**Kick-off: palletizing robot arm with a gripper for sacks**

We are building a palletizing robot arm, with its stand and a sack gripper, for plants that bag cement, feed and flour. They run the machines themselves, repair them with their own fitters and pay for every standstill. Plan for 400 a year.

- **Load and reach:** 180 kg at the flange, gripper included, because customers will fit heavier tools later. 3,195 mm from the main turning axis to the flange centre.
- **Work:** 25 kg sacks, smallest face 600 × 400 mm. They are stacked, and also taken off full pallets where they lie side by side. The sack's top is 300 mm above the floor in the first layer and 1.8 m in the last, at 2.4 m from the turning axis.
- **Grip:** at least four times the weight of a sack.
- **Turning:** pallets stand all round, so the arm covers the full circle, at 120°/s or more.
- **Mates with:** tools to ISO 9409-1-125-6-M10. A 3D camera rides on the gripper: 114 × 560 × 156 mm, 4.2 kg, four M6 threads at 90 × 140 mm.
- **Siting:** feet within 1.25 m square, under 2,000 kg complete. The arm must lift on fork tines of 125 × 45 mm.
- **Surroundings:** abrasive dust, 0 to 55 °C. Drives, gears and electronics to IP65. Supply is 400 V and air at 6 bar. The control cabinet is a separate project.
- **Safety:** ISO 10218-1. The arm holds its position when power fails, and its end stops arrest the rated load at full speed.
- **Repair:** two fitters change any motor within an hour.
- **Cost:** €38,000 to make, without the cabinet.

We have machining, sheet metal, welding, painting and assembly in house. Suppliers nearby do casting, forging, gear cutting, heat treatment, grinding, plating, extrusion, plastics and rubber moulding, and circuit boards.

## Design

## What stacking sacks asks of an arm

A sack stays level, so the arm needs to place it, turn it about an upright axis and keep the flange horizontal. The hard cases are 180 kg at full reach, the last layer at 1.8 m, and an overrun at full speed.

| Choice | Taken | Alternative, and why it loses |
|---|---|---|
| Keeping level | a motor at the wrist, five axes in all | Parallel rods save that motor but add open joints that wear in dust. A sixth axis buys a roll that no sack needs. |
| Grip | suction from above | Jaws need gaps between sacks, and a full pallet has none. |
| Mounting | 1,100 mm pedestal | On the floor, the last layer is reached to 1.98 m out at most, even with the suction head drawn up. |
| Shoulder | drive plus gas-loaded counterbalance | The drive alone gives 7.0 kN m lasting, against about 11.6 needed. |
| Main end stop | loose block in a channel | A fixed block this wide leaves 324° of turn. |
| Large links | castings | Welded boxes need no pattern, but each needs jigs, welding and stress relief. At 400 a year the patterns pay, which serves the cost aim. |

## High enough for the last layer

With its head lowered, the gripper hangs 1,020 mm below the flange, and the wrist axis lies 240 above it. A sack top at 1.8 m therefore puts the wrist axis at 3,060. The pedestal lifts the shoulder to 1,775, and the links of 1,350 and 1,220 then reach 350 + √(2,570² − 1,285²) + 280 = 2,856 mm out.

Full reach comes with the link arm 5° above level: 350 + 1,350 cos 5° + 1,220 + 280 = 3,195 mm.

The pedestal has legs and rails of 150 mm square tube with 6 mm walls, and a 30 mm top plate milled after welding. Eight M24 bolts and two locating pins hold the base. Two cored slots of 154 × 82 mm take the fork tines.

## Holding up the shoulder

The payload asks 180 × 9.81 × 2.845 = 5.0 kN m at full reach. With the links the total is estimated at 11.6.

The counterbalance pulls on a pin 200 mm from the axis. Its bore is 56 and its rod 32, so oil acts on 1,659 mm². At the estimated 165 to 190 bar that is 27 to 32 kN, or about 5.3 to 6.1 kN m. The drive carries the other 5.5 to 6.3.

A relief valve opens at 250 bar, and a gauge shows the fitter a loss of gas. The two accumulators hang to one side, so thrust rings at the anchor keep the barrel from rolling.

## Five drives from two motors

One 36 N m motor serves A1 to A3 and one of 11 N m serves A5 and A6. That keeps spares and purchase cost down. Catalogue cycloidal reducers bring their own main bearings, so each link is held from one side. Gearing is taken at 85 %.

| Axis | Needed | Lasting / peak, kN m |
|---|---|---|
| A1, turning | swings 180 × 3.2² = 1,840 kg m² of payload, plus the arm | 4.9 / 12.25 |
| A2, shoulder | up to 6.3 kN m | 7.0 / 17.5 |
| A3, elbow | 180 × 9.81 × 1.5 = 2.65 kN m, plus forearm and wrist | 4.9 / 12.25 |
| A5, wrist | 180 × 9.81 × 0.28 = 0.49 kN m, plus the wrist | 1.13 / 3.06 |
| A6, flange | swings the load only | 0.49 / 1.225 |

A1 gears down by 37.34 × 116/22 = 197. At 137°/s its motor runs at 4,500 of its 5,000 rpm. A1 and A6 have spur first stages, which put the motor beside the axis and leave the centre hollow for cables.

At its slimmest the link arm is roughly a 240 × 151 mm box with 14 mm walls. A moment of 17.5 kN m puts about 30 MPa in it.

## Turning past a full circle

A dog under the column pushes a steel block to either end of a channel in the base. The block travels 49°, which makes 324° into 373°, just outside the controller's ±185°. In an overrun its tube folds: 175 kN × 63 mm = 11 kJ, against an estimated 9.9 kJ in the moving arm. A motor that still pushes adds up to 12.25 kN m × 63/298 = 2.6 kJ, and the sum of 12.5 kJ is more than the tube takes. The block is cheap and is renewed after a blow.

## Taking hold of a sack

The lip is an oval of 360 × 200 mm. Inside its edge 60,600 mm² at 0.25 bar hold 1,515 N. The 27 kg blower and the filter stay off the gripper, where they would cost payload.

A cylinder with 200 mm stroke lowers the head onto sacks of uncertain height and pulls up with 990 N. A regulator sets its landing force. Two 20 mm rods guide the head, and a floating coupling keeps the piston rod from acting as a third guide. The camera sits in a bent yoke on the frame.

## Pieces, and what 400 a year allows

| Pieces | Material | Process, and what it asks |
|---|---|---|
| Base, column, link arm, stop ring, stop retainer | ductile iron | sand casting, milling: 2° draft, 4 mm stock, even walls |
| Forearm, wrist housing | aluminium A356, T6 | the same; each kilogram at the wrist axis costs A2 about 25 N m |
| Electronics box, suction bell | aluminium A356 | sand casting, faced |
| Legs, rails | mild steel S235 | sawn tube, welded |
| Panel, brackets, rails for clamps | mild steel S235 | laser, bent where needed, tapped |
| Covers, camera yoke | aluminium 5052-H32 | laser, yoke bent |
| Gripper plates | aluminium 6061-T6 | milled; head plate laser-cut first |
| Crossbars | aluminium 6063-T6 | sawn extrusion |
| Spur gears | 16MnCr5 | hobbed, case-hardened, bores ground |
| Tool flange; counterbalance pins, rod, cap and eye | 42CrMo4 | turned or milled |
| Counterbalance barrel and head, guard tubes | S355 | turned; head flame-cut and bored |
| Gland, piston, guide bushes | phosphor bronze | turned |

Die casting would lighten the machining, but tools for links this long do not pay at 400 a year.

## Lines that must survive the turning

The cables rise through A1 and hang free for 900 mm. 185° over the 600 mm on the axis is 308°/m. Ribbed conduit carries them along the arm, parted only where wires branch off. A rotary feedthrough at A6 keeps the gripper's own lines from twisting.

The suction hose is 58 mm thick and would leave no room for cables in the 60 mm passage of A6. It runs outside in one piece, in long loops, and slides through two rings on the forearm.

## Building and repairing it

The A1 reducer and stop ring go into the column, the base goes on from below, and the whole is set on the pedestal. Link arm, forearm and bench-built wrist follow, then motors, counterbalance, gripper and cables.

Each motor comes out on four screws with its pinion or input gear. Its brake leaves with it, so the arm must be propped first. Before release, the arm must get its own props for A2, A3 and A5, which hold against load and counterbalance alike. Gauge cartridges restore the axis zero.

## Check against the brief

The changes asked for before release are not yet in the model: it still has blower and filter on the pedestal, and it lacks the props and the new stops for A2, A3 and A5, the stronger block for A1 and the longer conduit at the wrist.

| Target | Verdict |
|---|---|
| 180 kg | to be tested; A2 needs an estimated 6.3 of its 7.0 kN m, so weigh the links |
| 3,195 mm | met, 3,195, at the very end of A2's range, which its new stops must leave free |
| Layers from 0.3 to 1.8 m at 2.4 m | met: from first to last layer A2 stands at −36° and −66° (range −140 to −5), A3 at 92° and 63° (0 to 155), A5 at −57° and 1° (−120 to 60) |
| Grip four times 25 kg | to be tested; 6.2 times at 0.25 bar, less what leaks through the sack |
| Smallest sack face | met, lip 360 × 200 |
| Full circle, 120°/s | met by the axis, 370° and 137°/s; missed in use, as the suction hose keeps programs to about half of that range. Before release, blower and filter must move from the pedestal onto the column, where A1 no longer winds the hose; their place there, and room for their wires in the hollow of A1, have to be worked out. The reducer at that speed and the suction hose's life over the whole range are to be tested |
| Flange and camera | met: six M10 on 125 mm round an 80 mm pilot; yoke drilled 90 × 140 for M6 |
| Feet, mass | met: 1.10 m square; estimated 1,730 kg |
| Fork tines | met, 154 × 82 slots |
| IP65, 0 to 55 °C | to be tested; the hollows of the castings are open and drain |
| Holds without power | met: the brakes hold 60 × 240 = 14.4 kN m at A2, where 11.6 pull at most, 60 × 220 = 13.2 at A3, where the pull is less, and 13 × 121 = 1.57 at A5, against 0.49 plus the wrist. The blower stops, so a sack can drop. The instructions must therefore let the arm run only inside a fence that keeps people away from wherever a sack can land. Its gates must be locked from the cabinet and stay locked for as long as a sack hangs, without power too; the cabinet's project has still to be asked for this. Each plant sets the fence up round its own pallets, and it costs floor space. |
| End stops | A1 missed if its motor still pushes, 12.5 kJ against 11: its block needs a tube that swallows this, with ring, retainer and base checked for its force, and is then to be tested; A2 and A3 missed, as they are sized for the drives' peak torque and not for a blow at full speed; A5 and A6 have only the controller's limits. Before release, A2, A3 and A5 need stops that swallow the blow, sized for load and drive at full speed; the castings' strength and the joint ranges have then to be worked out again. A6 can do without, as its 700° already sweep every angle and an overrun only twists the suction hose further |
| ISO 10218-1 | to be tested, together with the separate cabinet |
| 400 V, air at 6 bar | met: motors and blower are wound for 400 V, the cylinder works at 6 bar |
| Motor in an hour | A1 and A6 to be tested; A2, A3 and A5 missed, as nothing holds the arm once their brakes are out. Where their props bear, and what load props and castings then take, has to be worked out, and the hour tested with them |
| €38,000 | not costed, so parts and hours have to be priced before release; shared motors, catalogue reducers and castings serve it |

One shortfall I do not accept: at the end of A5's range the conduit bends on about 110 mm, where 135 is usual. It stays open until a longer loop at the wrist brings the bend to 135.

Trade-offs I accept:

- The suction hose is a wear part. Programs should keep to about half the range of A6, and of A1 too until blower and filter stand on the column.
- The spur gears' flanks are not honed after hardening.
- The first column casting should be sectioned where the shoulder cup meets the skin.

design.py (build123d, millimetres) builds the pieces and their assembly, and ends with product, the parts list, where each made piece names the folder of its shop programs. Its other words: bodies: what moves as one, the first standing still; joins: how the copies of a body hold; joints: a tree, each at 0 in the pose drawn; stops: copies that meet at the end of a range; loops: pins that close a linkage; couples: gears, screws, belts and cables; followers: pushed along until they touch; order: each copy with the way it comes from, and how far; show: about six seconds of the product at work; stands: false if it is held, hung or bolted down; mounted: what a wall, door or bench holds; pushed: stays until it is moved on; yearly: how many are made in a year; spec: the ratings, loads, sizes and flows of such a product; drives: what moves each axis; tools: tool points with their payload; harnesses: wires and cables with their ends, holds and runs, cut to length; tolerances: datums, sizes and fits that matter, by piece. Part 1 of 6:

FILE: design.py
"""Five-axis palletizing robot, 180 kg at 3,195 mm, on a pedestal, with a suction gripper for sacks."""

import functools
import math
import re
from bisect import bisect
from collections import namedtuple
from itertools import accumulate

from build123d import *


NEAR, FAR, RIGHT, DOWN = Rot(90, 0, 0), Rot(-90, 0, 0), Rot(0, 90, 0), Rot(180, 0, 0)  # turn +Z that way
HERE = Location()


def polar(radius, angle, z=0):
    return Rot(0, 0, angle) * Pos(radius, 0, z)


def circle_of(count, pcd, z=0, start=0):
    return [polar(pcd / 2, start + 360 * k / count, z) for k in range(count)]


def corners(x, y, z=0):
    return [Pos(a * x, b * y, z) for a, b in ((-1, -1), (1, -1), (1, 1), (-1, 1))]


def on(frame, places, then=HERE):
    return [frame * place * then for place in places]


# Axes
SHOULDER_OUT, SHOULDER_UP, LINK_LENGTH, FOREARM_LENGTH, WRIST_OUT, WRIST_DOWN = 350, 675, 1350, 1220, 280, 240
A1_ANGLE, A2_ANGLE, A3_ANGLE = 90, -88.5, 87.5
A1_RANGE, A2_RANGE, A3_RANGE, A6_RANGE = (-185, 185), (-140, -5), (0, 155), (-350, 350)
A5_RANGE = (-120, 60)  # keeps the flange level until the wrist, or the gripper's crossbar, nears the forearm
ARM_FACE_Y, WRIST_FACE_Y, BASE_FACE_Z = 110, 15, 215  # output faces of the reducers

# Threads and fits
PITCH = {3: 0.5, 4: 0.7, 5: 0.8, 6: 1, 8: 1.25, 10: 1.5, 12: 1.75, 16: 2, 20: 2.5, 24: 3}
CLEAR = {3: 3.4, 4: 4.5, 5: 5.5, 6: 6.6, 8: 9, 10: 11, 12: 13.5, 16: 17.5, 20: 22, 24: 26}
HEAD = {3: 5.5, 4: 7, 5: 8.5, 6: 10, 8: 13, 10: 16, 12: 18, 16: 24, 20: 30}
HEX_KEY = {3: 2.5, 4: 3, 5: 4, 6: 5, 8: 6, 10: 8, 12: 10, 16: 14, 20: 17}
FINE = 1.5  # pitch of plugs, glands and ports
PLAY, TIGHT, LEAD = 0.05, 0.06, 1  # comes off each spigot; of a press fit; lead-in of each seat
RUNNING = 0.1  # comes off a rod in a pressed bush, which closes by half of it
STOCK, DRAFT = 4, 2  # on castings

# Motors: z = 0 on the flange, shaft toward -z
Motor = namedtuple("Motor", "square length flange pilot pcd screw screw_length shaft shaft_length key key_height end_screw stator rotor stack bearing")
MAIN_MOTOR = Motor(192, 320, 15, 180, 215, 12, 30, 32, 58, 10, 8, 10, 172, 104, 150, (40, 80, 18))
WRIST_MOTOR = Motor(126, 235, 13, 110, 130, 8, 25, 24, 40, 8, 7, 8, 102, 60, 105, (30, 55, 13))
MOTOR_SPIGOT, SOCKET_BACK, SOCKET_APART = 4, 30, 44
Socket = namedtuple("Socket", "thread out reach")
M23, M40 = Socket(23, 22, 30), Socket(40, 30, 40)  # the main motors have the larger power socket, for their 6 and 10 mm2

# Reducers: z = 0 on the output face, +z toward the motor; screws are (thread, count, circle, length)
Gear = namedtuple("Gear", "od pilot hub under seat top spur ceiling face case_screws out_screws wall crank tube plugs motor ratio")
A1 = Gear(510, 430, 370, 80, 110, 126, 11, 189, 215, (16, 20, 470, 70), (16, 18, 300, 60), 35, 128, 110, 185, MAIN_MOTOR, 37.34)
A2 = Gear(395, 348, 290, 26, 52, 140, 20, 172, 200, (12, 24, 374, 45), (16, 18, 220, 55), 30, 90, 0, 142, MAIN_MOTOR, 240)
A3 = Gear(325, 278, 232, 26, 50, 114, 20, 155, 181, (12, 20, 304, 45), (16, 15, 180, 55), 30, 72, 0, 118, MAIN_MOTOR, 220)
A5 = Gear(221, 180, 146, 22, 40, 76, 12, 98, 122, (10, 12, 202, 35), (12, 9, 108, 45), 22, 46, 0, 76, WRIST_MOTOR, 121)
A6 = Gear(222, 184, 146, 58, 74, 96, 12, 147, 167, (8, 12, 204, 30), (8, 9, 98, 30), 16, 57, 65, 68, WRIST_MOTOR, 32.54)
HUB_RECESS, CASE_START, PILOT_DEPTH, CORE_ROOM = 8, 10, 40, 7
OUTPUT_SEAL = 6  # width of the lip seal between case and carrier; its back is flush with the case, and its lip faces the oil
Spur = namedtuple("Spur", "module wheel pinion width angle")
A1_SPUR, A6_SPUR = Spur(2.5, 116, 22, 25, -8), Spur(2, 83, 32, 16, -90)  # offset first stages
BACKLASH = 0.08  # off each gear. All four are case-hardened to 60 HRC, which bears 1,500 MPa against 910 at most; their process sheets have no step for honing the flanks afterwards
WHEEL_WEB, WHEEL_SCREWS = 9, {A1: 10, A6: 6}
HUB_PROUD, SHAFT_WASHER, WASHER_WEB = 0.5, 8, 4  # a pinion stands past its shaft, so that the washer clamps it against the shoulder
# Hollow axes: bore, seat, flange and top of the guard tube, its lip seal, the centre gear's two ball bearings and the place of the upper one, the oil drain
Hollow = namedtuple("Hollow", "bore seat flange top seal bearing bearing_z drain drain_angle")
HOLLOW = {A1: Hollow(100, 113, 122, 214, (130, 12), (120, 150, 16), 180, 168, 90), A6: Hollow(60, 68, 75, 183, (80, 8), (75, 95, 10), 145, 63, 100)}
TUBE_FLANGE, TUBE_RING_Z, BEARING_WALL, DRAIN_D = 4, 10, 10, 6
HARD_WASHER = (35, 13, 5)  # DIN 6340; spreads the 70 kN of each screw on the A5 output to 85 MPa on the aluminium
PLUG_THREAD, GAUGE_THREAD, GAUGE_LUG, GAUGE_REACH, REFERENCE_HEIGHT = 12, 12, 24, 31, 10


def centres(spur):
    return spur.module * (spur.wheel + spur.pinion) / 2


# Pedestal
TABLE, TOP_PLATE, TOP_CHAMFER, TUBE, TUBE_WALL, TUBE_RADIUS, LOW_RAIL_Z = 1000, 30, 1, 150, 6, 12, 535
TABLE_HEIGHT, FOOT_PLATE, FOOT_THICK, ANCHOR_APART = 1100, 250, 20, 200
LEG_AT, RAIL_LENGTH, LEG_LENGTH = (TABLE - TUBE) / 2, TABLE - 2 * TUBE, TABLE_HEIGHT - TOP_PLATE - FOOT_THICK
SHELF_Z, SHELF_THICK, SHELF_DEPTH, SHELF_LEG, SHELF_BEND = 376, 8, 300, 160, 12  # a cradle that hangs between the low rails
BLOWER_X, BLOWER_Y, BLOWER_AXIS, RUBBER_FOOT, NOZZLE_LENGTH = -20, -20, 152, 20, 50
BLOWER_INLET, BLOWER_OUTLET, BLOWER_GLAND = Pos(-62, -110, 46) * NEAR, Pos(62, -110, 46) * NEAR, Pos(49, -70, 270) * RIGHT
FILTER_X, FILTER_Z, FILTER_D, FILTER_HEIGHT, FILTER_OUT, FILTER_PAD = -245, 1000, 186, 200, 100, (250, 90, 10)
VENT_PORT, VENT_PIPE = Pos(0, FILTER_D / 2 + 6 - FILTER_OUT, -116) * FAR * Rot(0, 0, 180), 175  # in the back of the filter's shell, on the dusty side of its element

# Frames of the links, each with its origin on its own axis
ROBOT = Pos(0, 0, TABLE_HEIGHT)
LINK = ROBOT * Pos(-SHOULDER_OUT, 0, SHOULDER_UP) * Rot(0, -90 - A2_ANGLE, 0)
FORE = LINK * Pos(0, 0, LINK_LENGTH) * Rot(0, 90 - A3_ANGLE, 0)
WRIST = FORE * Pos(-FOREARM_LENGTH, 0, 0) * Rot(0, A2_ANGLE + A3_ANGLE, 0)
TOOL = WRIST * Pos(-WRIST_OUT, 0, -WRIST_DOWN)

# Tool flange, ISO 9409-1-125-6-M10
FLANGE_D, FLANGE_THICK, FLANGE_PCD, FLANGE_PILOT, FLANGE_RECESS, FLANGE_DOWEL, PASSAGE = 160, 25, 125, 80, 8, 10, 60

# Each reducer in the link that houses it (J), in the link on its output (O), and its motor (M)
J1 = O1 = Pos(0, 0, BASE_FACE_Z)
J2, O2 = Pos(-SHOULDER_OUT, ARM_FACE_Y, SHOULDER_UP) * NEAR, Pos(0, ARM_FACE_Y, 0) * NEAR
J3, O3 = Pos(0, ARM_FACE_Y, 0) * NEAR, Pos(0, ARM_FACE_Y, LINK_LENGTH) * NEAR
J5, O5 = Pos(0, WRIST_FACE_Y, 0) * NEAR, Pos(-FOREARM_LENGTH, WRIST_FACE_Y, 0) * NEAR
J6, O6 = Pos(-WRIST_OUT, 0, FLANGE_THICK - WRIST_DOWN), Pos(0, 0, FLANGE_THICK) * Rot(0, 0, 20)
M1 = J1 * polar(centres(A1_SPUR), A1_SPUR.angle, A1.face) * Rot(0, 0, 90 - A1_SPUR.angle)
M2 = J2 * Pos(0, 0, A2.face)
M3 = J3 * polar(0, 188, A3.face)
M5 = J5 * polar(0, 103, A5.face)
M6 = J6 * polar(centres(A6_SPUR), A6_SPUR.angle, A6.face) * Rot(0, 0, -A6_SPUR.angle)

# Base
BASE, BASE_CORNER, BASE_PLATE, BASE_WALL, BASE_HUB = 800, 70, 35, 18, 420
BASE_BOLTS = corners(320, 320) + corners(240, 320)
BASE_FEET, BASE_FOOT, BASE_RELIEF = corners(280, 322), (140, 120), 6  # it stands on four pads, and the rest of its underside stays as cast
BASE_PINS, BASE_PIN, BASE_PIN_SHANK = [Pos(275, 335, 0), Pos(-275, -335, 0)], (20, 22), (12, 9)  # DIN 6321, one round and one flat-sided
DUCT_WIDTH, DUCT_END, DUCT_TOP, DUCT_CEILING, DUCT_WINDOW, DUCT_WINDOW_Z = 344, 420, 235, 197, (260, 120), 112
# A saddle with sloping flanks carries the hub, and the two fork slots are cored through it
SADDLE_FOOT, SADDLE_TOP, SADDLE_HEIGHT, SADDLE_CORNER, SADDLE_EDGE = (786, 560), (770, 240), 205, 28, 22
FORK_SLOT, FORK_X, FORK_Z, FORK_EDGE = (154, 82, 24), 291, 145, 4
PANEL, PANEL_THICK, PANEL_FOOT, PANEL_ROOF, PANEL_WING = (360, 295), 4, 40, 155, 42
FOAM, GASKET, SPACER, SPACER_HOLE = 2.4, 1.6, 12, 11.6  # a gasket is squeezed down to the washers that are captive in its holes
DUCT_FACE = Pos(0, -DUCT_END, 0) * NEAR
PANEL_AT = DUCT_FACE * Pos(0, 0, GASKET + PANEL_THICK)
PANEL_SCREWS = [Pos(x, z) for x in (-148, 148) for z in (60, 135, 210)]
MOTOR_INLET, INLET_CUTOUT, INLET_SCREWS = Pos(20, 112), (36, 112), corners(16, 65)  # heavy-duty housing, size 24B
DATA_INLET, CAMERA_INLET, TOOL_INLET, AIR_INLET = Pos(68, 125), Pos(-35, 135), Pos(-35, 95), Pos(108, 125)
BASE_EARTHS, TABLE_EARTH, PANEL_EARTH = [Pos(272, -292, BASE_PLATE), Pos(200, -345, BASE_PLATE)], Pos(272, -470, 0), Pos(-95, 80)  # on bare metal
BASE_CLAMPING = corners(360, 280) + corners(190, 358)  # holes beside the feet, which hold it on the machine
PANEL_PLATE_AT, PANEL_PLATE, PANEL_PLATE_SCREWS = Pos(42, 292), (62, 86, 2), [Pos(0, -28), Pos(0, 20)]

# End stop of A1. A dog pushes a loose block to either end of a channel in the base, which gives more than one turn between the ends.
# The dog is cast on a notched ring, which the reducer's twenty screws clamp under its flange; they hold 92 kN m by friction. z = 0 on the output face
RING_LOW, RING_WEB, RING_NOTCH, SPOT_FACE, BESIDE_DOG = 23, 15, 32, 2, (9, 10)
DOG_TIP, DOG_ANGLE, DOG_TOP = 310, 6.5, 71
# Channel, block and retainer lie behind the connector panel
CHANNEL, CHANNEL_ANGLE, CHANNEL_DEPTH, CHANNEL_RIM = (266, 330), 36, 13, 251
BLOCK_ANGLE, BLOCK_TUBE, BLOCK_PLATE, BLOCK_HOLE = 11.5, (60.3, 4.5), (62.6, 82, 15), 10
BLOCK_TRAVEL, BLOCK_Z = CHANNEL_ANGLE - BLOCK_ANGLE, DUCT_TOP - CHANNEL_DEPTH + BLOCK_PLATE[1] / 2
BLOCK_PLATES = [polar(sum(CHANNEL) / 2, -90 + side * BLOCK_ANGLE, BLOCK_Z) * facing for side, facing in ((-1, FAR), (1, NEAR))]
BLOCK_END = (BLOCK_PLATES[1] * Pos(0, 0, BLOCK_PLATE[2])).position
STOP_SEAT, STOP_ROOM = [(206, -186, 12), (206, -290, 20), (167, -345, 20), (167, -398, 12)], [(182, -212, 14), (182, -282, 14), (120, -370, 14)]  # halves of their outlines
RETAINER_BORE, RETAINER_WALL, RETAINER_LUG, RETAINER_ROOF, RETAINER_TOP, DOG_ROOM = 262, 342, 290, 307, 328, 4
RETAINER_SCREWS, RETAINER_DOWELS = ([polar(368, -90 + a) for a in angles] for angles in ((-22.5, -7.5, 7.5, 22.5), (-15, 15)))
KEEPER, KEEPER_Z = ((296, 310), 33), BLOCK_Z + BLOCK_PLATE[1] / 2 + 0.3  # a milled rib under the roof keeps the block from hopping when the dog meets it
RETAINER, RETAINER_SINK, RETAINER_DOWEL, RETAINER_HOLE = [(226, -170, 14), (226, -290, 40), (158, -359, 60), (54, -390, 100)], 17, (16, 40), 16.05  # it slips over its dowels
RETAINER_CLAMPING, RING_CLAMPING = [polar(radius, -90 + side * angle) for radius, angle in ((282, 20), (324, 9)) for side in (-1, 1)], circle_of(5, A1.case_screws[2])  # hold them on the machine

# Column; rows are (x, bottom, top, far side y, near side y)
COLUMN_CROWN, COLUMN_FULL = -178, (4.5, 6)
COLUMN_ROWS = [(-570, 642, 692, -40, -205), (-562, 602, 728, 10, -222), (-537, 555, 780, 35, -234), (-500, 510, 826, 45, -240), (-425, 447, 873, 50, -247),
               (-350, 408, 885, 50, -252), (-260, 374, 866, 50, -258), (-175, 353, 818, 42, -262), (-100, 346, 765, -15, -264), (-34, 344, 718, -95, -262),
               (30, 345, 692, -140, -254), (100, 356, 677, -160, -240), (215, 400, 663, -160, -218), (330, 457, 664, -160, -210), (396, 498, 681, -160, -208),
               (440, 535, 664, -161, -206), (462, 568, 636, -164, -202), (469, 592, 614, -170, -195)]
COLUMN_ROOM = [(-545, 640, 700, -90, -200), (-520, 572, 768, -60, -214), (-485, 526, 812, -20, -223), (-420, 468, 853, 20, -230), (-350, 426, 865, 32, -235),
               (-260, 396, 846, 32, -241), (-180, 378, 798, 18, -245), (-110, 386, 748, -35, -247), (-45, 420, 702, -112, -245), (5, 450, 672, -148, -240),
               (22, 500, 640, -162, -228)]
EGG = [(-518, 682), (-492, 765), (-433, 818), (-360, 835), (-283, 810), (-209, 741), (-162, 658), (-151, 591), (-181, 533), (-256, 512), (-355, 516), (-446, 549), (-503, 615)]
TAIL_WINDOW = [(52, 622, 10), (345, 598, 18), (268, 517, 80), (190, 482, 50), (120, 490, 30)]
STOP_RELIEF = [(-368, 442, 10), (-272, 424, 10), (-272, 500), (-368, 500)]  # keeps the wall behind the stop even
TAIL_RECESS, TAIL_RECESS_Y = [(0, 436, 15), (215, 436, 15), (240, 500), (170, 646, 30), (0, 652, 15)], -204
TAIL_ROOM, TAIL_CORNER = [(0, 440, 677, -115, -231), (30, 440, 670, -115, -225), (100, 440, 657, -115, -211), (160, 440, 643, -115, -200)], 40  # follows the skin, so that the wall round the window is even
FAR_CHEEK, FAR_CHEEK_Y, CHEEK_EDGE, CHEEK_FILLET = [(50, 350), (215, 350, 60), (452, 515, 40), (452, 668, 52), (345, 668, 50), (215, 540, 120), (50, 462, 16)], (104, 140), 15, 12
CHEEK_RIB, CHEEK_RIB_Y = [(90, 350), *FAR_CHEEK[1:4], (345, 668, 50), (345, 533, 30), (215, 478, 120), (90, 460, 12)], 162
ANCHOR, TAIL_EYE = (396, 611), 48
CUP_D, FOOT_D = 406, 516
CABLE_PORT, CABLE_PORT_D = (-85, 620), 96
RATING_AT, RATING_PLATE, RATING_SCREWS = Pos(-72, -267, 626) * NEAR, (88, 66, 1), corners(38, 27)
# End stops behind the controller's limits: radius, angle of the anvil, angle from there to a lug whose buffer touches it, the buffer and its height on the axis
Stop = namedtuple("Stop", "radius angle spread buffer z")
A2_STOP, A3_STOP, BUFFER_STUD = Stop(235, 277, 11.5, (60, 25), -24), Stop(236, 270, 20.5, (50, 40), 9), (10, 16)
STOP_GUSSET = [(-54, 104), (-54, 78, 12), (-20, 12), (20, 12), (58, 72, 12), (58, 104)]
POST_AT, POST_WIDTH, POST_FOOT, POST_TOP, POST_THICK = Pos(264, -218, 636) * NEAR, 52, (36, 56), 236, 10
POST_SCREWS, TIE_SLOT, TIE_BRIDGE = [Pos(0, -12), Pos(0, 12)], (60, 22), 12  # the tie of the suction hose goes round the bridge over the slot
OUTRIGGER_AT, OUTRIGGER, OUTRIGGER_THICK = J1 * Pos(70, 182, A1.face), (90, 328), 10
OUTRIGGER_SCREWS = [Pos(-28, 12), Pos(28, 12), Pos(-28, 34)]
# A gooseneck clamps the harness high over the hollow of A1, and its arm holds the first end of the conduit
MAST, MAST_THICK, MAST_SCREWS, MAST_ANGLE = (56, 64), 8, [Pos(-14, 42), Pos(14, 42)], 30
MAST_CLAMP_Z, MAST_END, MAST_ARM = 270, Pos(125, 354) * Rot(0, 0, 10), (40, 20)
COLUMN_RESTS = [*(Pos(x, RATING_AT.position.Y, z) * NEAR for x, z in ((-195, 478), (-20, 470))),
                *(Pos(x, y, 886) for x, y in ((-420, -165), (-420, -25), (-278, -160)))]  # it lies on these and on the rating plate's pad on the machine
COLUMN_EARS, CHEEK_HOLES = [polar(270, a, 186) for a in (48, 74, 100, 145)], [Pos(200, 505), Pos(290, 570)]  # hold it on the machine

# Link arm; rows are (along, rear, front, far side y, near side y)
LINK_CROWN, LINK_FULL, LINK_WALL, LINK_CORNER = 165, (7, 4.5), 14, 80
LINK_ROWS = [(-154, -150, 158, 284, 135), (60, -151, 178, 286, 135), (220, -148, 186, 286, 135), (340, -130, 177, 286, 135), (525, -107, 158, 286, 135),
             (710, -97, 143, 286, 135), (900, -104, 133, 286, 135), (1090, -126, 130, 286, 135), (1215, -145, 137, 286, 135), (1506, -156, 156, 284, 135)]
LINK_FAR, SHOULDER_DISC, ELBOW_DISC, HATCH, HATCH_RIM, HATCH_PCD, COVER_THICK = 290, 380, 336, 252, 286, 270, 2
LINK_MOUTH = (LINK_LENGTH, -HATCH / 2, HATCH / 2, *LINK_ROWS[-2][3:])  # the hollow runs out in the elbow's hatch, which is the core's second print
CRANK, CRANK_ANGLE, PIN_FACE_Y, PIN_D, PIN_SEAT, PIN_DEPTH, EAR_D = 200, -5, 165, 30, 50, 58, 96
A2_LUGS, A3_LUGS = ((179, 1), (-20, -1)), ((21.5, -1), (183.5, 1))  # angle of the face, and the way it looks
LINK_PADS, LINK_PAD = (330, 990), (110, 84, 14)
LINK_SEATS = [Pos(-10, LINK_FAR, s) * FAR for s in LINK_PADS]
LINK_EARTH = Pos(25, LINK_FAR, LINK_PADS[0]) * FAR
LINK_VENT, LINK_VENT_D, LINK_BLANK = Pos(0, LINK_ROWS[0][4], 900) * NEAR, 25, Pos(55, LINK_ROWS[0][4], 290) * NEAR  # a capped core vent, and a blanked thread for an added load
LINK_GUSSET = [(-150, 8), (-260, 8), (-260, 40, 10), (-172, 165), (-150, 165)]
LINK_CLAMPING = [Pos(-208, 62), polar(177, -50), polar(177, -125), Pos(0, 900), Pos(-70, 1060), Pos(70, 1060)]  # vents, which also hold it on the machine

# Forearm; rows are (x, bottom, top, far side y, near side y)
FORE_CROWN, FORE_FULL, FORE_WALL, FORE_CORNER = 25, (6, 5), 13, 58
FORE_ROWS = [(-1332, -112, 112, 104, -56), (-1150, -124, 106, 106, -62), (-935, -112, 100, 104, -64), (-754, -102, 110, 96, -64), (-572, -101, 131, 84, -63),
             (-391, -106, 160, 70, -62), (-237, -120, 181, 58, -60), (-90, -150, 188, 54, -58), (172, -168, 176, 54, -56)]
ELBOW_D, ELBOW_PAD, TIP_D, TIP_FAR, TIP_HATCH, TIP_PCD = 364, 280, 232, 112, 192, 210
FORE_TAB = [(-40, 120), (-40, 186), (186, 200, 14), (230, 148, 10), (252, 86, 8), (150, 20)]
FORE_WEB = [(0, 0), (-205, -60), (-180, -125, 60), (-100, -195, 80), (0, -172)]
FORE_CLIP, FORE_BLANK = Pos(-205, 25, 204), Pos(-1035, -63.7, 0) * NEAR
CLIP_ROOF, LUG_POCKET, LUG_FLOOR, LUG_FLANK = 14, (58, 56, 10), 52, 32  # the clip's boss and the stop's lug are cored down to the wall that feeds them, but for the flank under the buffer
FORE_CREASE = [(-580, 13, 17, -56, -62), (-400, 8, 46, -50, -69), (-230, 14, 66, -48, -70), (-146, 16, 74, -48, -62)]
FORE_CLAMPING = [Pos(170, 160), Pos(-125, -158), Pos(-700, -40), Pos(-1035, 0)]  # drains, which also hold it on the machine
FORE_PORTS, FORE_PORT_D, FORE_PORT_RIM = ((-400, 25, 74), (-800, 0, 102)), 90, 114  # core prints
FORE_PADS, FORE_PAD = [Pos(x, 108, z) for x, z in ((-612, 12), (-950, -3))], (84, 104, 14)
STEP_RADIUS, WRIST_GAP = 250, 124

# Wrist housing; rows as for the forearm
WRIST_CROWN, WRIST_FULL = -60, (4, 4)
WRIST_ROWS = [(-285, -137, -56, 100, -108), (-240, -138, -54, 93, -106), (-205, -138, -42, 76, -105), (-170, -138, -6, 52, -104), (-115, -134, 58, -5, -102), (-60, -122, 96, -28, -100), (-10, -108, 104, -30, -98)]
WRIST_ROOM = [(-215, -116, -64, 55, -92), (-170, -118, -26, 32, -91), (-115, -117, 38, -20, -89), (-60, -106, 77, -42, -86)]
WRIST_DRAIN = Pos(-125, -52, -110) * DOWN
WRIST_EARS = [J6 * polar(132, angle, A6.seat + GAUGE_LUG) for angle in (33, 147)]  # with the gauge's lug they hold it down on the reducer's seat on the machine
WRIST_DRUM, POD_D, POD_BOTTOM, PINION_ROOM = 236, 149, 92, 76

# Rotary feedthrough for the gripper's lines, behind the A6 motor: z = 0 on the housing. Its rotor sits on the guard tube, and a tab holds its stator back
FEED_AT, FEED_D, FEED_COLLAR, FEED_TOP, FEED_SOCKET, FEED_TAB, TAB_THICK = WRIST * J6 * Pos(0, 0, A6.face), 78, HOLLOW[A6].top - A6.face, 100, 12, Pos(-54, 0), 2
FEED_SOCKETS = {line: Pos(0, FEED_D / 2, z) * FAR for line, z in (("air", 42), ("bus", 64), ("camera", 86))}
FEED_LEADS = dict(zip(FEED_SOCKETS, on(HERE, circle_of(3, 14, FEED_COLLAR), DOWN)))
FEED_SCREWS = [polar(A6.tube / 2 + 6, angle, 9) * RIGHT for angle in (45, 135)]

# Gauge cartridges on their lugs, and the reference pins that they feel for
GAUGES = {"A1": J1 * polar(284, 125, 155), "A2": J2 * polar(250, 46, A2.seat + GAUGE_LUG), "A3": J3 * polar(200, 270, A3.seat + GAUGE_LUG),
          "A5": O5 * polar(85, 0, -A5.wall) * DOWN, "A6": J6 * polar(132, 180, A6.seat + GAUGE_LUG)}
FEELER = GAUGE_LUG - GAUGE_REACH - 1 - REFERENCE_HEIGHT
LINK_REFERENCES = [O2 * polar(250, 76, A2.seat + FEELER), O3 * polar(200, A3_STOP.angle, A3.seat + FEELER)]
# That of A1 stands on the stop's retainer, which is dowelled to the base, and that of A6 on an arm keyed into the tool flange, in which x runs outward and y upward
A1_REFERENCE = polar(284, -90, RETAINER_TOP)
ARM_AT, ARM_THICK, ARM_FOOT, ARM_SCREW_Z, A6_REFERENCE = polar(0, 180) * NEAR, 16 - PLAY, (76, 141), 15, (132, FLANGE_THICK + A6.seat + FEELER)

# Holders for conduit and hose: the run lies along their x
CONDUIT_HEIGHT, CONDUIT_D, WRIST_CONDUIT_D, HOSE_HEIGHT, HOSE_D, HOSE_BORE, HOLDER_FOOT, CLIP_HEIGHT = 52, 42, 34, 115, 58, 51, 6, 14
HOLDER_SCREWS, BUNDLE_D, ARM_BUNDLE_D, WRIST_BUNDLE_D, CLIP_D, TOOL_CLIP_D = [Pos(-27, 0), Pos(27, 0)], 25, 24, 20, 13, 15  # each clamp has the bore of what it grips
GUIDE_RING, GUIDE_HEIGHT = (120, 30), 140  # bore and width of the rings on the forearm, through which the hose slides
BRANCH_GAP, BRANCH_RAIL = 148, (30, 10)  # where wires branch off, the conduit is parted, and a rail holds its two ends
LINK_CONDUIT = [Pos(-45, LINK_FAR, s) * FAR * Rot(0, 0, -90) for s in LINK_PADS]
LINK_HOSE = [Pos(25, LINK_FAR, LINK_PADS[1]) * FAR * Rot(0, 0, -90)]
FORE_CONDUIT = [FORE_PADS[0] * Pos(0, 0, 34) * FAR * Rot(0, 0, 180)]
FORE_HOSE = [at * Pos(0, 0, z) * FAR * Rot(0, 0, 180) for at, z in zip(FORE_PADS, (-32, -38))]
MAST_AT = J1 * Rot(0, 0, MAST_ANGLE) * Pos(0, CONDUIT_HEIGHT, A1.face)
MAST_HOLDERS = [NEAR * Pos(0, MAST_CLAMP_Z) * Rot(0, 0, 90), NEAR * MAST_END]
OUTRIGGER_HOLDERS = [Pos(0, y, OUTRIGGER_THICK) * Rot(0, 0, 180) for y in (216, 300)]
DUCT_HOLDER = Pos(0, -237, DUCT_CEILING) * DOWN * Rot(0, 0, -90)
WRIST_CONDUIT = Pos(-WRIST_OUT, 126, -95) * FAR * Rot(0, 0, 180)

# Electronics box: z = 0 on its back, glands toward +y
BOX_AT = Pos(338, -28, 491) * Rot(0, 120, 0) * Rot(0, 0, 90)
BOX, BOX_WALL, BOARD, BOARD_Y, BOARD_Z, LID_THICK = (204, 150, 88), 6, (168, 76), -22, 18, 3
BOX_SCREWS = [Pos(x, y) for x in (-50, 50) for y in (0, 50)]
BOARD_SCREWS, LID_SCREWS = [Pos(x, y) for x in (-79, 0, 79) for y in (-33, 33)], corners(93, 66)
GLAND_X, GLAND_Z = (-65, -39, -13, 13, 39, 65), 26

# Counterbalance: z runs from the anchor to the crank pin
CRANK_SEAT = O2 * polar(CRANK, CRANK_ANGLE, ARM_FACE_Y - PIN_FACE_Y) * DOWN
ANCHOR_SEAT = Pos(ANCHOR[0], PIN_FACE_Y, ANCHOR[1]) * FAR
PULL = (LINK * CRANK_SEAT).position - (ROBOT * ANCHOR_SEAT).position
EYE_D, EYE_THICK, EYE_BEARING = 84, 36, (PIN_D, 62, 25)  # both ends run on sealed spherical roller bearings, which follow the tilt of their pins
PIN_FLANGE, PIN_COLLAR, BEARING_OUT, PIN_FILLET, PIN_TIGHT = (60, 4), 36, 30, 0.8, 0.02
BEARING_IN, BEARING_TOP = BEARING_OUT - EYE_BEARING[2] / 2, BEARING_OUT + EYE_BEARING[2] / 2
PIN_TOP, THRUST_PLAY = BEARING_TOP - HUB_PROUD, 0.25  # the pin ends short, so that its washer clamps the inner ring
THRUST_RING = (EYE_D, PIN_FLANGE[0] + 0.3, BEARING_OUT - EYE_THICK / 2 - THRUST_PLAY)  # one on each side of the cap's eye keeps the barrel from rolling under its accumulators
BALANCER = Location(Plane((ROBOT * ANCHOR_SEAT * Pos(0, 0, BEARING_OUT)).position, Vector(0, 1, 0).cross(PULL), PULL))
EYE_SHANK, EYE_LENGTH, STUD, STUD_LENGTH = 42, 70, 24, 28
CAP_THICK, BARREL, BARREL_BORE, BARREL_LENGTH, BARREL_SPIGOT, BARREL_SCREWS = 20, 96, 56, 270, (62, 5), circle_of(6, 78, 0, 30)
HEAD_ROLL, CAP_SCREWS, BARREL_DOWEL, BARREL_DOWEL_AT = Rot(0, 0, -10), [polar(39, a) for a in (60, 120, 240, 300)], (6, 16), polar(39, 0)  # a dowel at each end of the barrel clocks the head to the cap
ROD_D, PISTON_LENGTH, PISTON_AT, HEAD_THICK, GLAND = 32, 34, 102, 70, (50, 28, 52)
PISTON_SEAL, ROD_SEAL, ROD_SEAL_Z = (46, BARREL_BORE, 7), (ROD_D, 40, 6), 7.5  # U-rings: bore, outside, width
WIPER, PORT_SEAL, PORT_FACE = (ROD_D, 42, 7), (26, 18.7, 1.5), 1  # each accumulator screws down on a bonded seal, which lies in a spot face
HEAD_AT = EYE_LENGTH + CAP_THICK + BARREL_LENGTH
ROD_LENGTH = round(PULL.length) - EYE_LENGTH - PISTON_AT - PISTON_LENGTH
ACCUMULATORS, ACCUMULATOR, OIL_WAY, OIL_WAY_Z, HEAD_REACH = [polar(122, a) for a in (60, 120)], (116, 170), 9, 24, 148

# Gripper: z = 0 on the tool flange
FRAME, DECK, SIDE_THICK, SIDE_HEIGHT, SIDE_SCREW_X = 224, 20, 16, 440, (-60, 0, 60)
BAR, BAR_LENGTH, BAR_Z, BAR_SCREWS = (40, 80), 950, -415, corners(85, 20)
GUIDE_Z = -2 * DECK - SIDE_HEIGHT
GUIDE_X, GUIDE_D, GUIDE_LENGTH, BUSH, STROKE, CYLINDER_SCREWS = 82, 20, 420, (30, 38, 60), 200, corners(23.25, 23.25)  # cylinder to ISO 15552, bore 50
HEAD_PLATE, HEAD_Z, ROD_FOOT, FOOT_SPIGOT = (226, 136, 12), -832, (42, 35, 5), (24, 4)  # each foot stands in a pocket that is bored at the spacing of the bushes
COUPLING, COUPLING_NUT, COUPLING_COLLAR, COUPLING_PLAY = (64, 19), (25, 24), (32, 8), 1  # the piston rod floats sideways, so that it is no third guide
COUPLING_SCREWS, CUP_SCREWS, SWITCH_AT = circle_of(2, 46), corners(40, 32), Pos(0, -46)
CUP, CUP_BORE, CUP_HEIGHT, CUP_ROOF, BAND, BAND_GAP = 132, 88, 82, 18, (45, 4), 50
PORT_D, PORT_ANGLE, SPIGOT_SEAT, SPIGOT_BORE, SPIGOT_LENGTH, SPIGOT_DEPTH = 56, 50, 48, 43, 34, 18
PORT_AT = polar(CUP / 2, PORT_ANGLE, -48) * RIGHT  # the hose enters from behind, through a gap in the band
BELL_ROWS = [(0, 150, 136), (-12, 194, 146), (-32, 250, 154), (-66, 296, 160)]  # (z, length, width), z = 0 under the cup
BELL_WALL, BELL_ROOF, BELL_SEAT, BELL_SCREWS = 7, 12, 10, circle_of(4, (CUP + CUP_BORE) / 2 - 4)
LIP_ROWS, LIP_WALL = [(-66, 306, 168), (-78, 332, 184), (-92, 351, 195), (-106, 360, 200)], (12, 7, 5, 3)
CAMERA, CAMERA_X, CAMERA_Z = (114, 560, 156), -184, -20
YOKE_THICK, YOKE_HEIGHT, YOKE_LEG, YOKE_SCREWS, CAMERA_SCREWS = 5, 130, 138, [Pos(x, z) for x in (-96, -62) for z in (-48, -72)], corners(45, 70)
YOKE_ROOM = 0.3  # on each side; the screws draw the legs in
TOOL_CLIP, CLIP_SCREW = Pos(72, -250) * DOWN, Pos(-18, 0)  # inside the near side plate
VALVES, VALVES_AT, VALVE_SCREWS = (136, 74, 40), Pos(32, -42), [Pos(-58, -12), Pos(58, -12)]
# On the edges of the near side plate, with y upward: a regulator lands the head softly, and a flow control sets the speed of the lift
REGULATOR_AT, THROTTLE_AT = (Pos(side * FRAME / 2, -316, SIDE_THICK / 2) * Rot(0, side * 90, 0) for side in (-1, 1))
REGULATOR, THROTTLE, FLANK_SCREWS = (40, 96, 51), (22, 84, 31), [Pos(0, -34), Pos(0, 34)]


# ---------------------------------------------------------------- features

def outline(points, plane=Plane.XY):
    """A sketch through the points; a third number rounds that corner."""
    with BuildSketch(plane) as sketch:
        with BuildLine():
            Polyline([p[:2] for p in points], close=True)
        make_face()
        for x, y, radius in (p for p in points if len(p) == 3):
            fillet(sketch.vertices().sort_by_distance((x, y, 0))[0], radius)
    return sketch.sketch


def put(shape, at=HERE, mode=Mode.ADD):
    add([place * shape for place in (at if isinstance(at, list) else [at])], mode=mode)


def turned(profile, at=HERE, mode=Mode.ADD):
    """A profile of (radius, z), revolved."""
    put(revolve(outline(profile, Plane.XZ), Axis.Z, mode=Mode.PRIVATE), at, mode)


def ring(d, bore, z0, z1, at=HERE, mode=Mode.ADD):
    turned([(bore / 2, z0), (d / 2, z0), (d / 2, z1), (bore / 2, z1)], at, mode)


def disc(d, z0, z1, at=HERE, mode=Mode.ADD):
    ring(d, 0, z0, z1, at, mode)


def slab(points, z0, z1, at=HERE, mode=Mode.ADD):
    put(extrude(outline(points, Plane.XY.offset(z0)), z1 - z0, dir=(0, 0, 1), mode=Mode.PRIVATE), at, mode)


def oblong(width, height, radius=0, x=0, y=0):
    return [(x + a * width / 2, y + b * height / 2, radius)[:3 if radius else 2] for a, b in ((-1, -1), (1, -1), (1, 1), (-1, 1))]


def broken(profile, *numbers, size=0.5):
    """The profile with those of its corners chamfered."""
    out = []
    for k, point in enumerate(profile):
        beside = (profile[k - 1], profile[(k + 1) % len(profile)])
        out += [tuple(Vector(point) + (Vector(p) - Vector(point)).normalized() * size)[:2] for p in beside] if k in numbers else [point]
    return out


def both_halves(points):
    """An outline from its half on +x."""
    return points + [(-x, *rest) for x, *rest in points[::-1]]


def hexagon(across):
    return [tuple(place.position)[:2] for place in circle_of(6, across / math.cos(math.pi / 6))]


def lean(height):
    return abs(height) * math.tan(math.radians(DRAFT))


def boss(d, root, tip, at=HERE, mode=Mode.ADD, edge=3):
    """A cast boss or pocket, d across at its rounded tip, with draft toward its root."""
    turned([(0, root), (d / 2 + lean(tip - root), root), (d / 2, tip, edge), (0, tip)], at, mode)


def pad(width, height, radius, root, tip, at=HERE, mode=Mode.ADD, edge=3):
    """The same, oblong."""
    more = lean(tip - root)
    ends = [outline(oblong(width + 2 * m, height + 2 * m, radius + m), Plane.XY.offset(z)) for m, z in ((more, root), (0, tip))]
    block = loft(ends, ruled=True, mode=Mode.PRIVATE).solid()
    put(block.fillet(edge, block.edges().group_by(Axis.Z)[-1 if tip > root else 0]), at, mode)


# Machined features stand in tables, which the programs read too. Each place lies on the face, with +z out of the metal.
Cut = namedtuple("Cut", "kind at d depth rough pitch drill angle", defaults=(0, 0, 0, 140))


def faced(at, d, inner=0, height=STOCK + 1):
    return Cut("face", at, d, height, inner)


def bored(at, d, depth, rough=0):
    return Cut("bore", at, d, depth, rough)


def drilled(at, d, depth):
    return Cut("drill", at, d, depth)


def reamed(at, d, depth):
    return Cut("ream", at, d, depth, d - 0.3, 0, depth + 2)


def sunk(at, d, depth):
    return Cut("sink", at, d, depth)


def clamping(at, through):
    """Holes for the screws that hold a casting down, with room for their heads under the face that is to be cut."""
    return [drilled(at, d, depth)._replace(angle=118) for d, depth in ((16, 9), (CLEAR[6], through))]


def tapped(at, d, depth, pitch=0, drill=0):
    pitch = pitch or PITCH[d]
    return Cut("tap", at, d, depth, round(d - pitch, 2), pitch, drill or depth + 3 * pitch)


def machine(cuts):
    tools = []
    for cut in cuts:
        r, core, deep = cut.d / 2, cut.rough / 2, -cut.depth
        point = math.tan(math.radians(90 - cut.angle / 2))
        if cut.kind == "face":
            profile = [(core, 0), (r, 0), (r, cut.depth), (core, cut.depth)]
        elif cut.kind == "bore":
            profile = [(0, deep), (r, deep), (r, -LEAD), (r + LEAD, 0), (0, 0)]
        elif cut.kind in ("drill", "sink"):
            profile = [(0, deep - r * point * (cut.kind == "drill")), (r, deep), (r, 0), (0, 0)]
        else:
            mouth = [(r, -0.5), (r + 0.5, 0)] if cut.kind == "ream" else [(r, 0)]
            profile = [(0, -cut.drill - core * point), (core, -cut.drill), (core, deep), (r, deep), *mouth, (0, 0)]
        tool = revolve(outline(profile, Plane.XZ), Axis.Z, mode=Mode.PRIVATE)
        tools += [place * tool for place in cut.at]
    if tools:
        add(tools, mode=Mode.SUBTRACT)


# ---------------------------------------------------------------- flowing bodies

def section(x, low, high, far, near, crown, full, slope):
    """The outline across a link at x. It is widest at y = crown, and both halves lean in from there."""
    middle, half, edges = (low + high) / 2, (high - low) / 2, []
    for depth, power in zip((crown - near, crown - far), full):
        draft = min(slope * abs(depth), 0.6 * half)
        turns = [k * math.pi / 400 for k in range(401)]
        rise = [math.sin(t) ** (2 / power) if 0 < k < 400 else 0 for k, t in enumerate(turns)]
        fine = [Vector(x, middle + (half - draft * r) * math.copysign(abs(math.cos(t)) ** (2 / power), math.cos(t)), depth * r - crown) for t, r in zip(turns, rise)]
        run = [0, *accumulate((b - a).length for a, b in zip(fine, fine[1:]))]
        spots = [(bisect(run, run[-1] * k / 12) - 1, run[-1] * k / 12) for k in range(1, 12)]
        points = [fine[0], *(fine[i] + (fine[i + 1] - fine[i]) * ((s - run[i]) / (run[i + 1] - run[i])) for i, s in spots), fine[-1]]
        ways = [Vector(0, -draft, way * depth).normalized() * (run[-1] / 12) for way in (1, -1)]
        edges.append(Edge.make_spline(points, ways, parameters=list(range(13)), scale=False))
    return Wire(edges)


def barrel_end(row, radius, crown):
    """Rows that close a link round its joint, from the tip inward."""
    x, low, high, far, near = row
    middle, rows = (low + high) / 2, []
    for f in (0.12, 0.3, 0.5, 0.7, 0.87, 0.97, 1):
        thick = 1 - 1.3 * (1 - f) ** 4
        rows.append((x + radius * (1 - math.sqrt(1 - f * f)), middle + (low - middle) * f, middle + (high - middle) * f, crown + (far - crown) * thick, crown + (near - crown) * thick))
    return rows


def closed(rows, crown):
    first, last = rows[0], rows[-1]
    return barrel_end(first, (first[2] - first[1]) / 2, crown) + rows[1:-1] + barrel_end(last, (last[1] - last[2]) / 2, crown)[::-1]


def inset(rows, wall):
    return [(x, low + wall, high - wall, far - wall, near + wall) for x, low, high, far, near in rows]


def even(rows, count):
    """Rows at even steps, on curves that pass through the given ones without overshooting."""
    steps = [math.hypot(b[0] - a[0], max(abs(v - u) for u, v in zip(a[1:], b[1:]))) for a, b in zip(rows, rows[1:])]
    rates = [[(v - u) / h for u, v in zip(a, b)] for a, b, h in zip(rows, rows[1:], steps)]
    slopes = [rates[0], *([2 * p * q / (p + q) if p * q > 0 else 0 for p, q in zip(a, b)] for a, b in zip(rates, rates[1:])), rates[-1]]
    out = []
    for i in range(count):
        s, k = i * sum(steps) / (count - 1), 0
        while k < len(steps) - 1 and s > steps[k]:
            s, k = s - steps[k], k + 1
        t, h = s / steps[k], steps[k]
        out.append([(1 + 2 * t) * (1 - t) ** 2 * a + t * (1 - t) ** 2 * h * p + t * t * (3 - 2 * t) * b + t * t * (t - 1) * h * q
                    for a, b, p, q in zip(rows[k], rows[k + 1], slopes[k], slopes[k + 1])])
    return out


def flowing(rows, crown, full, plane=Plane.XZ, count=36):
    """A smooth solid lofted through the rows."""
    rows = even(rows, count)
    beside = [(rows[max(k - 1, 0)], rows[min(k + 1, count - 1)]) for k in range(count)]
    steep = [min(math.hypot(1, max(abs(b[1] - a[1]), abs(b[2] - a[2])) / (b[0] - a[0])), 4) for a, b in beside]
    return Solid.make_loft([plane * section(*row, crown, full, lean(s)) for row, s in zip(rows, steep)])


def hollow(rows, crown, plane=Plane.XZ, widest=math.inf):
    """The shape of a core: sixteen flat sides, straight from row to row, with corners no wider than given."""
    wires, corner = [], ((0, 0.8), (0.12, 0.33), (0.36, 0.08), (0.8, 0))
    for x, low, high, far, near in rows:
        points = []
        for z, y, up, out, way in ((low, near, 1, 1, 1), (high, near, -1, 1, -1), (high, far, -1, -1, 1), (low, far, 1, -1, -1)):
            size = min(max(out * (crown - y), 8), (high - low) / 2, widest)
            points += [(x, z + up * size * a, -y - out * size * b) for a, b in corner[::way]]
        wires.append(plane * Wire.make_polygon(points))
    return Solid.make_loft(wires, ruled=True)


# ---------------------------------------------------------------- what all joints share

def case_screws(gear, z):
    _, count, pcd, _ = gear.case_screws
    return circle_of(count, pcd, z, 180 / count)


def short_screws(gear, z):
    """Beside the dog of A1 the stop ring has no notches, and two long screws pass right through it."""
    return [place for k, place in enumerate(case_screws(gear, z)) if gear is not A1 or k not in BESIDE_DOG]


def under_heads(gear):
    """Where the heads of the case's screws bear."""
    return gear.under - RING_WEB * (gear is A1)


def output_screws(gear, z):
    return circle_of(*gear.out_screws[1:3], z)


def motor_screws(motor, z=0):
    return circle_of(4, motor.pcd, z, 45)


A2_DRAIN = polar(233, 250, 152) * RIGHT  # through the underside of the column


def oil_plugs(gear):
    """Two plugs to a housing: to fill and to drain it, or on the upright axes, which drain through their output, to fill and to vent it. Those of the column sit in the cast skin, and A2 has a third, which drains it to the outside."""
    angles = {A1: (92, 128), A6: (50, 130)}.get(gear, (100, 280))
    return [polar(gear.plugs, angle, gear.face + STOCK * (gear in (A1, A2))) for angle in angles]


def drain_hole(gear):
    return polar(HOLLOW[gear].drain, HOLLOW[gear].drain_angle)


def drain_plug(gear):
    radius, z = {A1: (BASE_HUB / 2 - 1, -18), A6: (FLANGE_D / 2, -12)}[gear]
    return polar(radius, HOLLOW[gear].drain_angle, z) * RIGHT


def drain_cuts(gear, output):
    """From the oil hole in the reducer's carrier down, and out to a plug in the rim."""
    way = drain_plug(gear).position - drain_hole(gear).position
    return [drilled([output * drain_hole(gear)], DRAIN_D, -way.Z), tapped([output * drain_plug(gear)], PLUG_THREAD, 13, FINE, round(math.hypot(way.X, way.Y)) + 4)._replace(angle=118)]


def chamber_profile(gear):
    """The gear chamber as cast: stock in the pilot, which is bored as deep as the wall stands near the reducer, and on a hollow axis a boss for the centre gear's bearing."""
    r, land = gear.pilot / 2, gear.seat + PILOT_DEPTH
    wall = [(r + 22, land + 8), (r + 22, gear.ceiling, 16)] if gear is A3 else [(r + CORE_ROOM, gear.ceiling, 4)]
    roof = [(0, gear.ceiling)]
    if gear.tube:
        (_, d, width), z = HOLLOW[gear].bearing, HOLLOW[gear].bearing_z - STOCK
        roof = [(d / 2 + BEARING_WALL + 2, gear.ceiling), (d / 2 + BEARING_WALL, z), (d / 2 - STOCK, z), (d / 2 - STOCK, z + width), (0, z + width)]
    return [(0, gear.seat - STOCK - 1), (r - STOCK, gear.seat - STOCK - 1), (r - STOCK, land - 12), (r + CORE_ROOM, land - 1), *wall, *roof]


def shaft_hole(gear):
    return PINION_ROOM if gear.tube else gear.motor.shaft + 28

def gear_chamber(gear, joint, motor, mode=Mode.SUBTRACT):
    turned(chamber_profile(gear), joint, mode)
    disc(shaft_hole(gear), -gear.motor.shaft_length - 18, STOCK + 1, motor, mode)
    if gear.tube:
        disc(gear.tube + 6, gear.ceiling - 1, gear.face + STOCK + 1, joint, mode)


def housing_cuts(gear, joint, motor):
    thread, _, _, length = gear.case_screws
    seat, m = joint * Pos(0, 0, gear.seat) * DOWN, gear.motor
    engaged, spare = m.screw_length - m.flange, 1.55 * PITCH[m.screw]
    cuts = [faced([seat], gear.od + (25 if gear is A3 else 20), gear.pilot - 20),
            bored([seat], gear.pilot, PILOT_DEPTH, gear.pilot - 2 * STOCK),
            tapped(on(joint, case_screws(gear, gear.seat), DOWN), thread, length - gear.seat + under_heads(gear) + 3),
            bored([motor], m.pilot, MOTOR_SPIGOT + 1, shaft_hole(gear)),
            tapped(on(motor, motor_screws(m)), m.screw, engaged + spare, drill=engaged + 2 * spare)]  # these stay 3 clear of the oil
    if gear.tube:
        (_, d, width), mouth = HOLLOW[gear].bearing, joint * Pos(0, 0, HOLLOW[gear].bearing_z) * DOWN
        cuts += [faced([mouth], d + 2 * BEARING_WALL + 8, d - 30), bored([mouth], d, width + 0.2, d - 2 * STOCK - 20), sunk([mouth], d - 6, width + 1),  # its shoulder meets the outer ring only
                 bored([joint * Pos(0, 0, gear.face)], *HOLLOW[gear].seal, gear.tube + 6)]
    return cuts


def plug_cuts(gear, joint):
    return tapped(on(joint, oil_plugs(gear)), PLUG_THREAD, 15, FINE, gear.face - gear.ceiling + STOCK + 2)


def hub_recess(gear, output):
    boss(gear.hub - 2 * STOCK - 1, HUB_RECESS + STOCK + 1, STOCK, output, Mode.SUBTRACT)


def hub_cuts(gear, output, rim):
    thread, mouth = gear.out_screws[0], output * Pos(0, 0, HUB_RECESS)
    return [faced([mouth], rim, gear.hub - 20),
            faced([output], gear.hub - 2 * STOCK - 8, max(gear.tube - 20, 0)),
            bored([mouth], gear.hub, HUB_RECESS, gear.hub - 2 * STOCK - 10),
            drilled(on(output, output_screws(gear, 0)), CLEAR[thread], gear.wall + 4),
            sunk(on(output, output_screws(gear, -gear.wall - 3), DOWN), HARD_WASHER[0] + 3 if gear is A5 else HEAD[thread] + 2, 3)]


def gauge_lug(at):
    pad(70, 34, 15, 2, -GAUGE_LUG, at * Pos(-19, 0, 0))


def gauge_cuts(at, depth=3):
    """Where a cartridge stands deep, its seat is wide enough for a socket and for the mastering probe."""
    return [sunk([at * Pos(0, 0, depth)], 20 if depth < 6 else 30, depth), tapped([at], GAUGE_THREAD, GAUGE_REACH + 3)]


def stop_lug(joint, stop, angle, way, root, length, thick):
    """A cast lug that carries a buffer on its flank, and backs the whole of it."""
    pad(length, thick, 6, root, lug_tip(stop), joint * polar(stop.radius + (stop.buffer[0] - length) / 2, angle) * Pos(0, -thick / 2 * way, 0))


def lug_tip(stop):
    return stop.z - math.copysign(stop.buffer[0] / 2, stop.z)


def buffer_seat(joint, stop, angle, way):
    rise = lug_tip(stop) - stop.z
    return joint * polar(stop.radius, angle, stop.z) * Pos(0, way * lean(rise), 0) * Rot(way * (math.copysign(DRAFT, rise) - 90), 0, 0)


def anvil(stop, more=0):
    """The section of the block that the buffers meet: each lies flat on one of its flanks."""
    turn, half = math.radians(stop.spread), stop.buffer[0] / 2
    flank = [(x, x * math.tan(turn) - stop.buffer[1] / math.cos(turn) + more, 4) for x in (stop.radius - half + 4 - more, stop.radius + half + 1 + more)]
    return [(x, -y, r) for x, y, r in flank] + flank[::-1]


def holder_holes(holders, drill=0):
    return tapped([holder * screw for holder in holders for screw in HOLDER_SCREWS], 6, 12, drill=drill)


# ---------------------------------------------------------------- castings

def drafted(sketch, root, tip, edge=0):
    """A cast block or pocket with that outline at its tip, and draft toward its root."""
    face = Face(sketch.wire().offset_2d(lean(tip - root)))
    face = face if face.normal_at().Z * (tip - root) > 0 else -face
    block = extrude(Pos(0, 0, root) * face, abs(tip - root), taper=DRAFT, mode=Mode.PRIVATE).solid()
    return block.fillet(edge, block.edges().group_by(Axis.Z)[-1 if tip > root else 0]) if edge else block


def cast_web(points, y, reach):
    """It stands on the parting plane y, with draft and a rounded rim."""
    block = extrude(outline(points, Plane.XZ.offset(-y)), abs(reach), dir=(0, math.copysign(1, reach), 0), taper=DRAFT, mode=Mode.PRIVATE).solid()
    add(block.fillet(3, block.edges().group_by(Axis.Y)[-1 if reach > 0 else 0]))


def saddle(wall=0):
    """Its outside, or the hollow behind a wall."""
    flank = wall * math.hypot(1, (SADDLE_FOOT[1] - SADDLE_TOP[1]) / 2 / (SADDLE_HEIGHT - BASE_RELIEF))
    with BuildPart() as block:
        for (width, depth), less, z in ((SADDLE_FOOT, flank, BASE_RELIEF), (SADDLE_TOP, wall / 2, SADDLE_HEIGHT - wall)):
            with BuildSketch(Plane.XY.offset(z)):
                RectangleRounded(width - 2 * wall, depth - 2 * less, SADDLE_CORNER - wall / 2)
        loft(ruled=True)
        fillet(block.edges().group_by(Axis.Z)[-1], SADDLE_EDGE - wall / 2)
    return block.part


FORKS = [Pos(side * FORK_X, 0, FORK_Z) for side in (-1, 1)]


def base_room():
    """The hollow of the base, open below, with the cable duct to the connector panel."""
    width, height, radius = FORK_SLOT
    with BuildPart() as room:
        add(saddle(BASE_WALL))
        pad(2 * width, BASE, 2 * radius, height, -height / 2 - BASE_WALL, circle_of(2, 2 * (FORK_X - BASE_WALL) + width, FORK_Z), Mode.SUBTRACT, radius + BASE_WALL)  # walls of the slots
        boss(BASE_HUB - 50, BASE_RELIEF, BASE_FACE_Z - A1.wall - 2, edge=10)
        pad(DUCT_WIDTH - 70, DUCT_END - 122, 20, BASE_RELIEF, DUCT_CEILING, Pos(0, -(DUCT_END + 82) / 2, 0), edge=10)
        add(drafted(outline(both_halves(STOP_ROOM)), BASE_RELIEF, DUCT_CEILING, 10))
        pad(BASE_HUB + 40, BASE_HUB - 22, 170, BASE_FACE_Z + 20, BASE_FACE_Z - A1.wall - 2, mode=Mode.SUBTRACT)  # the floor of the hub, which reaches them
        slab(oblong(*DUCT_WINDOW, 16, 0, DUCT_WINDOW_Z), -40, 10, DUCT_FACE)
        slab(oblong(DUCT_WIDTH + 20, DUCT_TOP + 10, 0, 0, DUCT_TOP / 2 + 5 + BASE_RELIEF), 0, 40, DUCT_FACE)
        disc(A1.tube - 6, 100, BASE_FACE_Z + STOCK + 1)
    return room.part


@functools.cache
def base_casting():
    with BuildPart() as slotted:
        add(saddle())
        slab(oblong(*FORK_SLOT), -BASE / 2, BASE / 2, on(HERE, FORKS, NEAR), Mode.SUBTRACT)
        fillet(slotted.edges(Select.NEW), FORK_EDGE)
    with BuildPart() as casting:
        add(drafted(outline(both_halves([*STOP_SEAT[:2], (150, -369, 12)])), BASE_PLATE, DUCT_TOP + STOCK, 3))  # backs the ends of the channel
        boss(2 * CHANNEL_RIM - 2, DUCT_TOP + 10, DUCT_TOP - 18, mode=Mode.SUBTRACT)
        pad(BASE, BASE, BASE_CORNER, BASE_RELIEF, BASE_PLATE + 2, edge=6)
        pad(*BASE_FOOT, 20, BASE_RELIEF, -STOCK, BASE_FEET)
        add(slotted.part)
        boss(BASE_HUB - 6, BASE_RELIEF, BASE_FACE_Z + HUB_RECESS + STOCK, edge=6)
        pad(DUCT_WIDTH - 24, 200, 8, BASE_RELIEF, DUCT_TOP - 18, Pos(0, -200, 0), edge=6)
        pad(DUCT_WIDTH - 10, DUCT_END - 246, 8, BASE_RELIEF, DUCT_TOP + STOCK, Pos(0, -(DUCT_END + 270) / 2, 0))
        hub_recess(A1, O1)
        add(base_room(), mode=Mode.SUBTRACT)
    return casting.part


def sector(radii, angle, radius):
    """A piece of a ring about -y, with round corners."""
    with BuildSketch() as sketch:
        Circle(radii[1])
        Circle(radii[0], mode=Mode.SUBTRACT)
        Polygon((0, 0), *(tuple(polar(2 * radii[1], -90 + a).position)[:2] for a in (-angle, angle)), align=None, mode=Mode.INTERSECT)
        fillet(sketch.vertices(), radius)
    return sketch.sketch


FOOT_FLATS = [(foot * DOWN, BASE_FOOT[0] + 4, BASE_FOOT[1] + 2, STOCK + 1) for foot in BASE_FEET]
STOP_FLAT = Pos(0, -(DUCT_END + 186) / 2, DUCT_TOP), 2 * STOP_SEAT[0][0] + 6, DUCT_END - 180, STOCK + 1
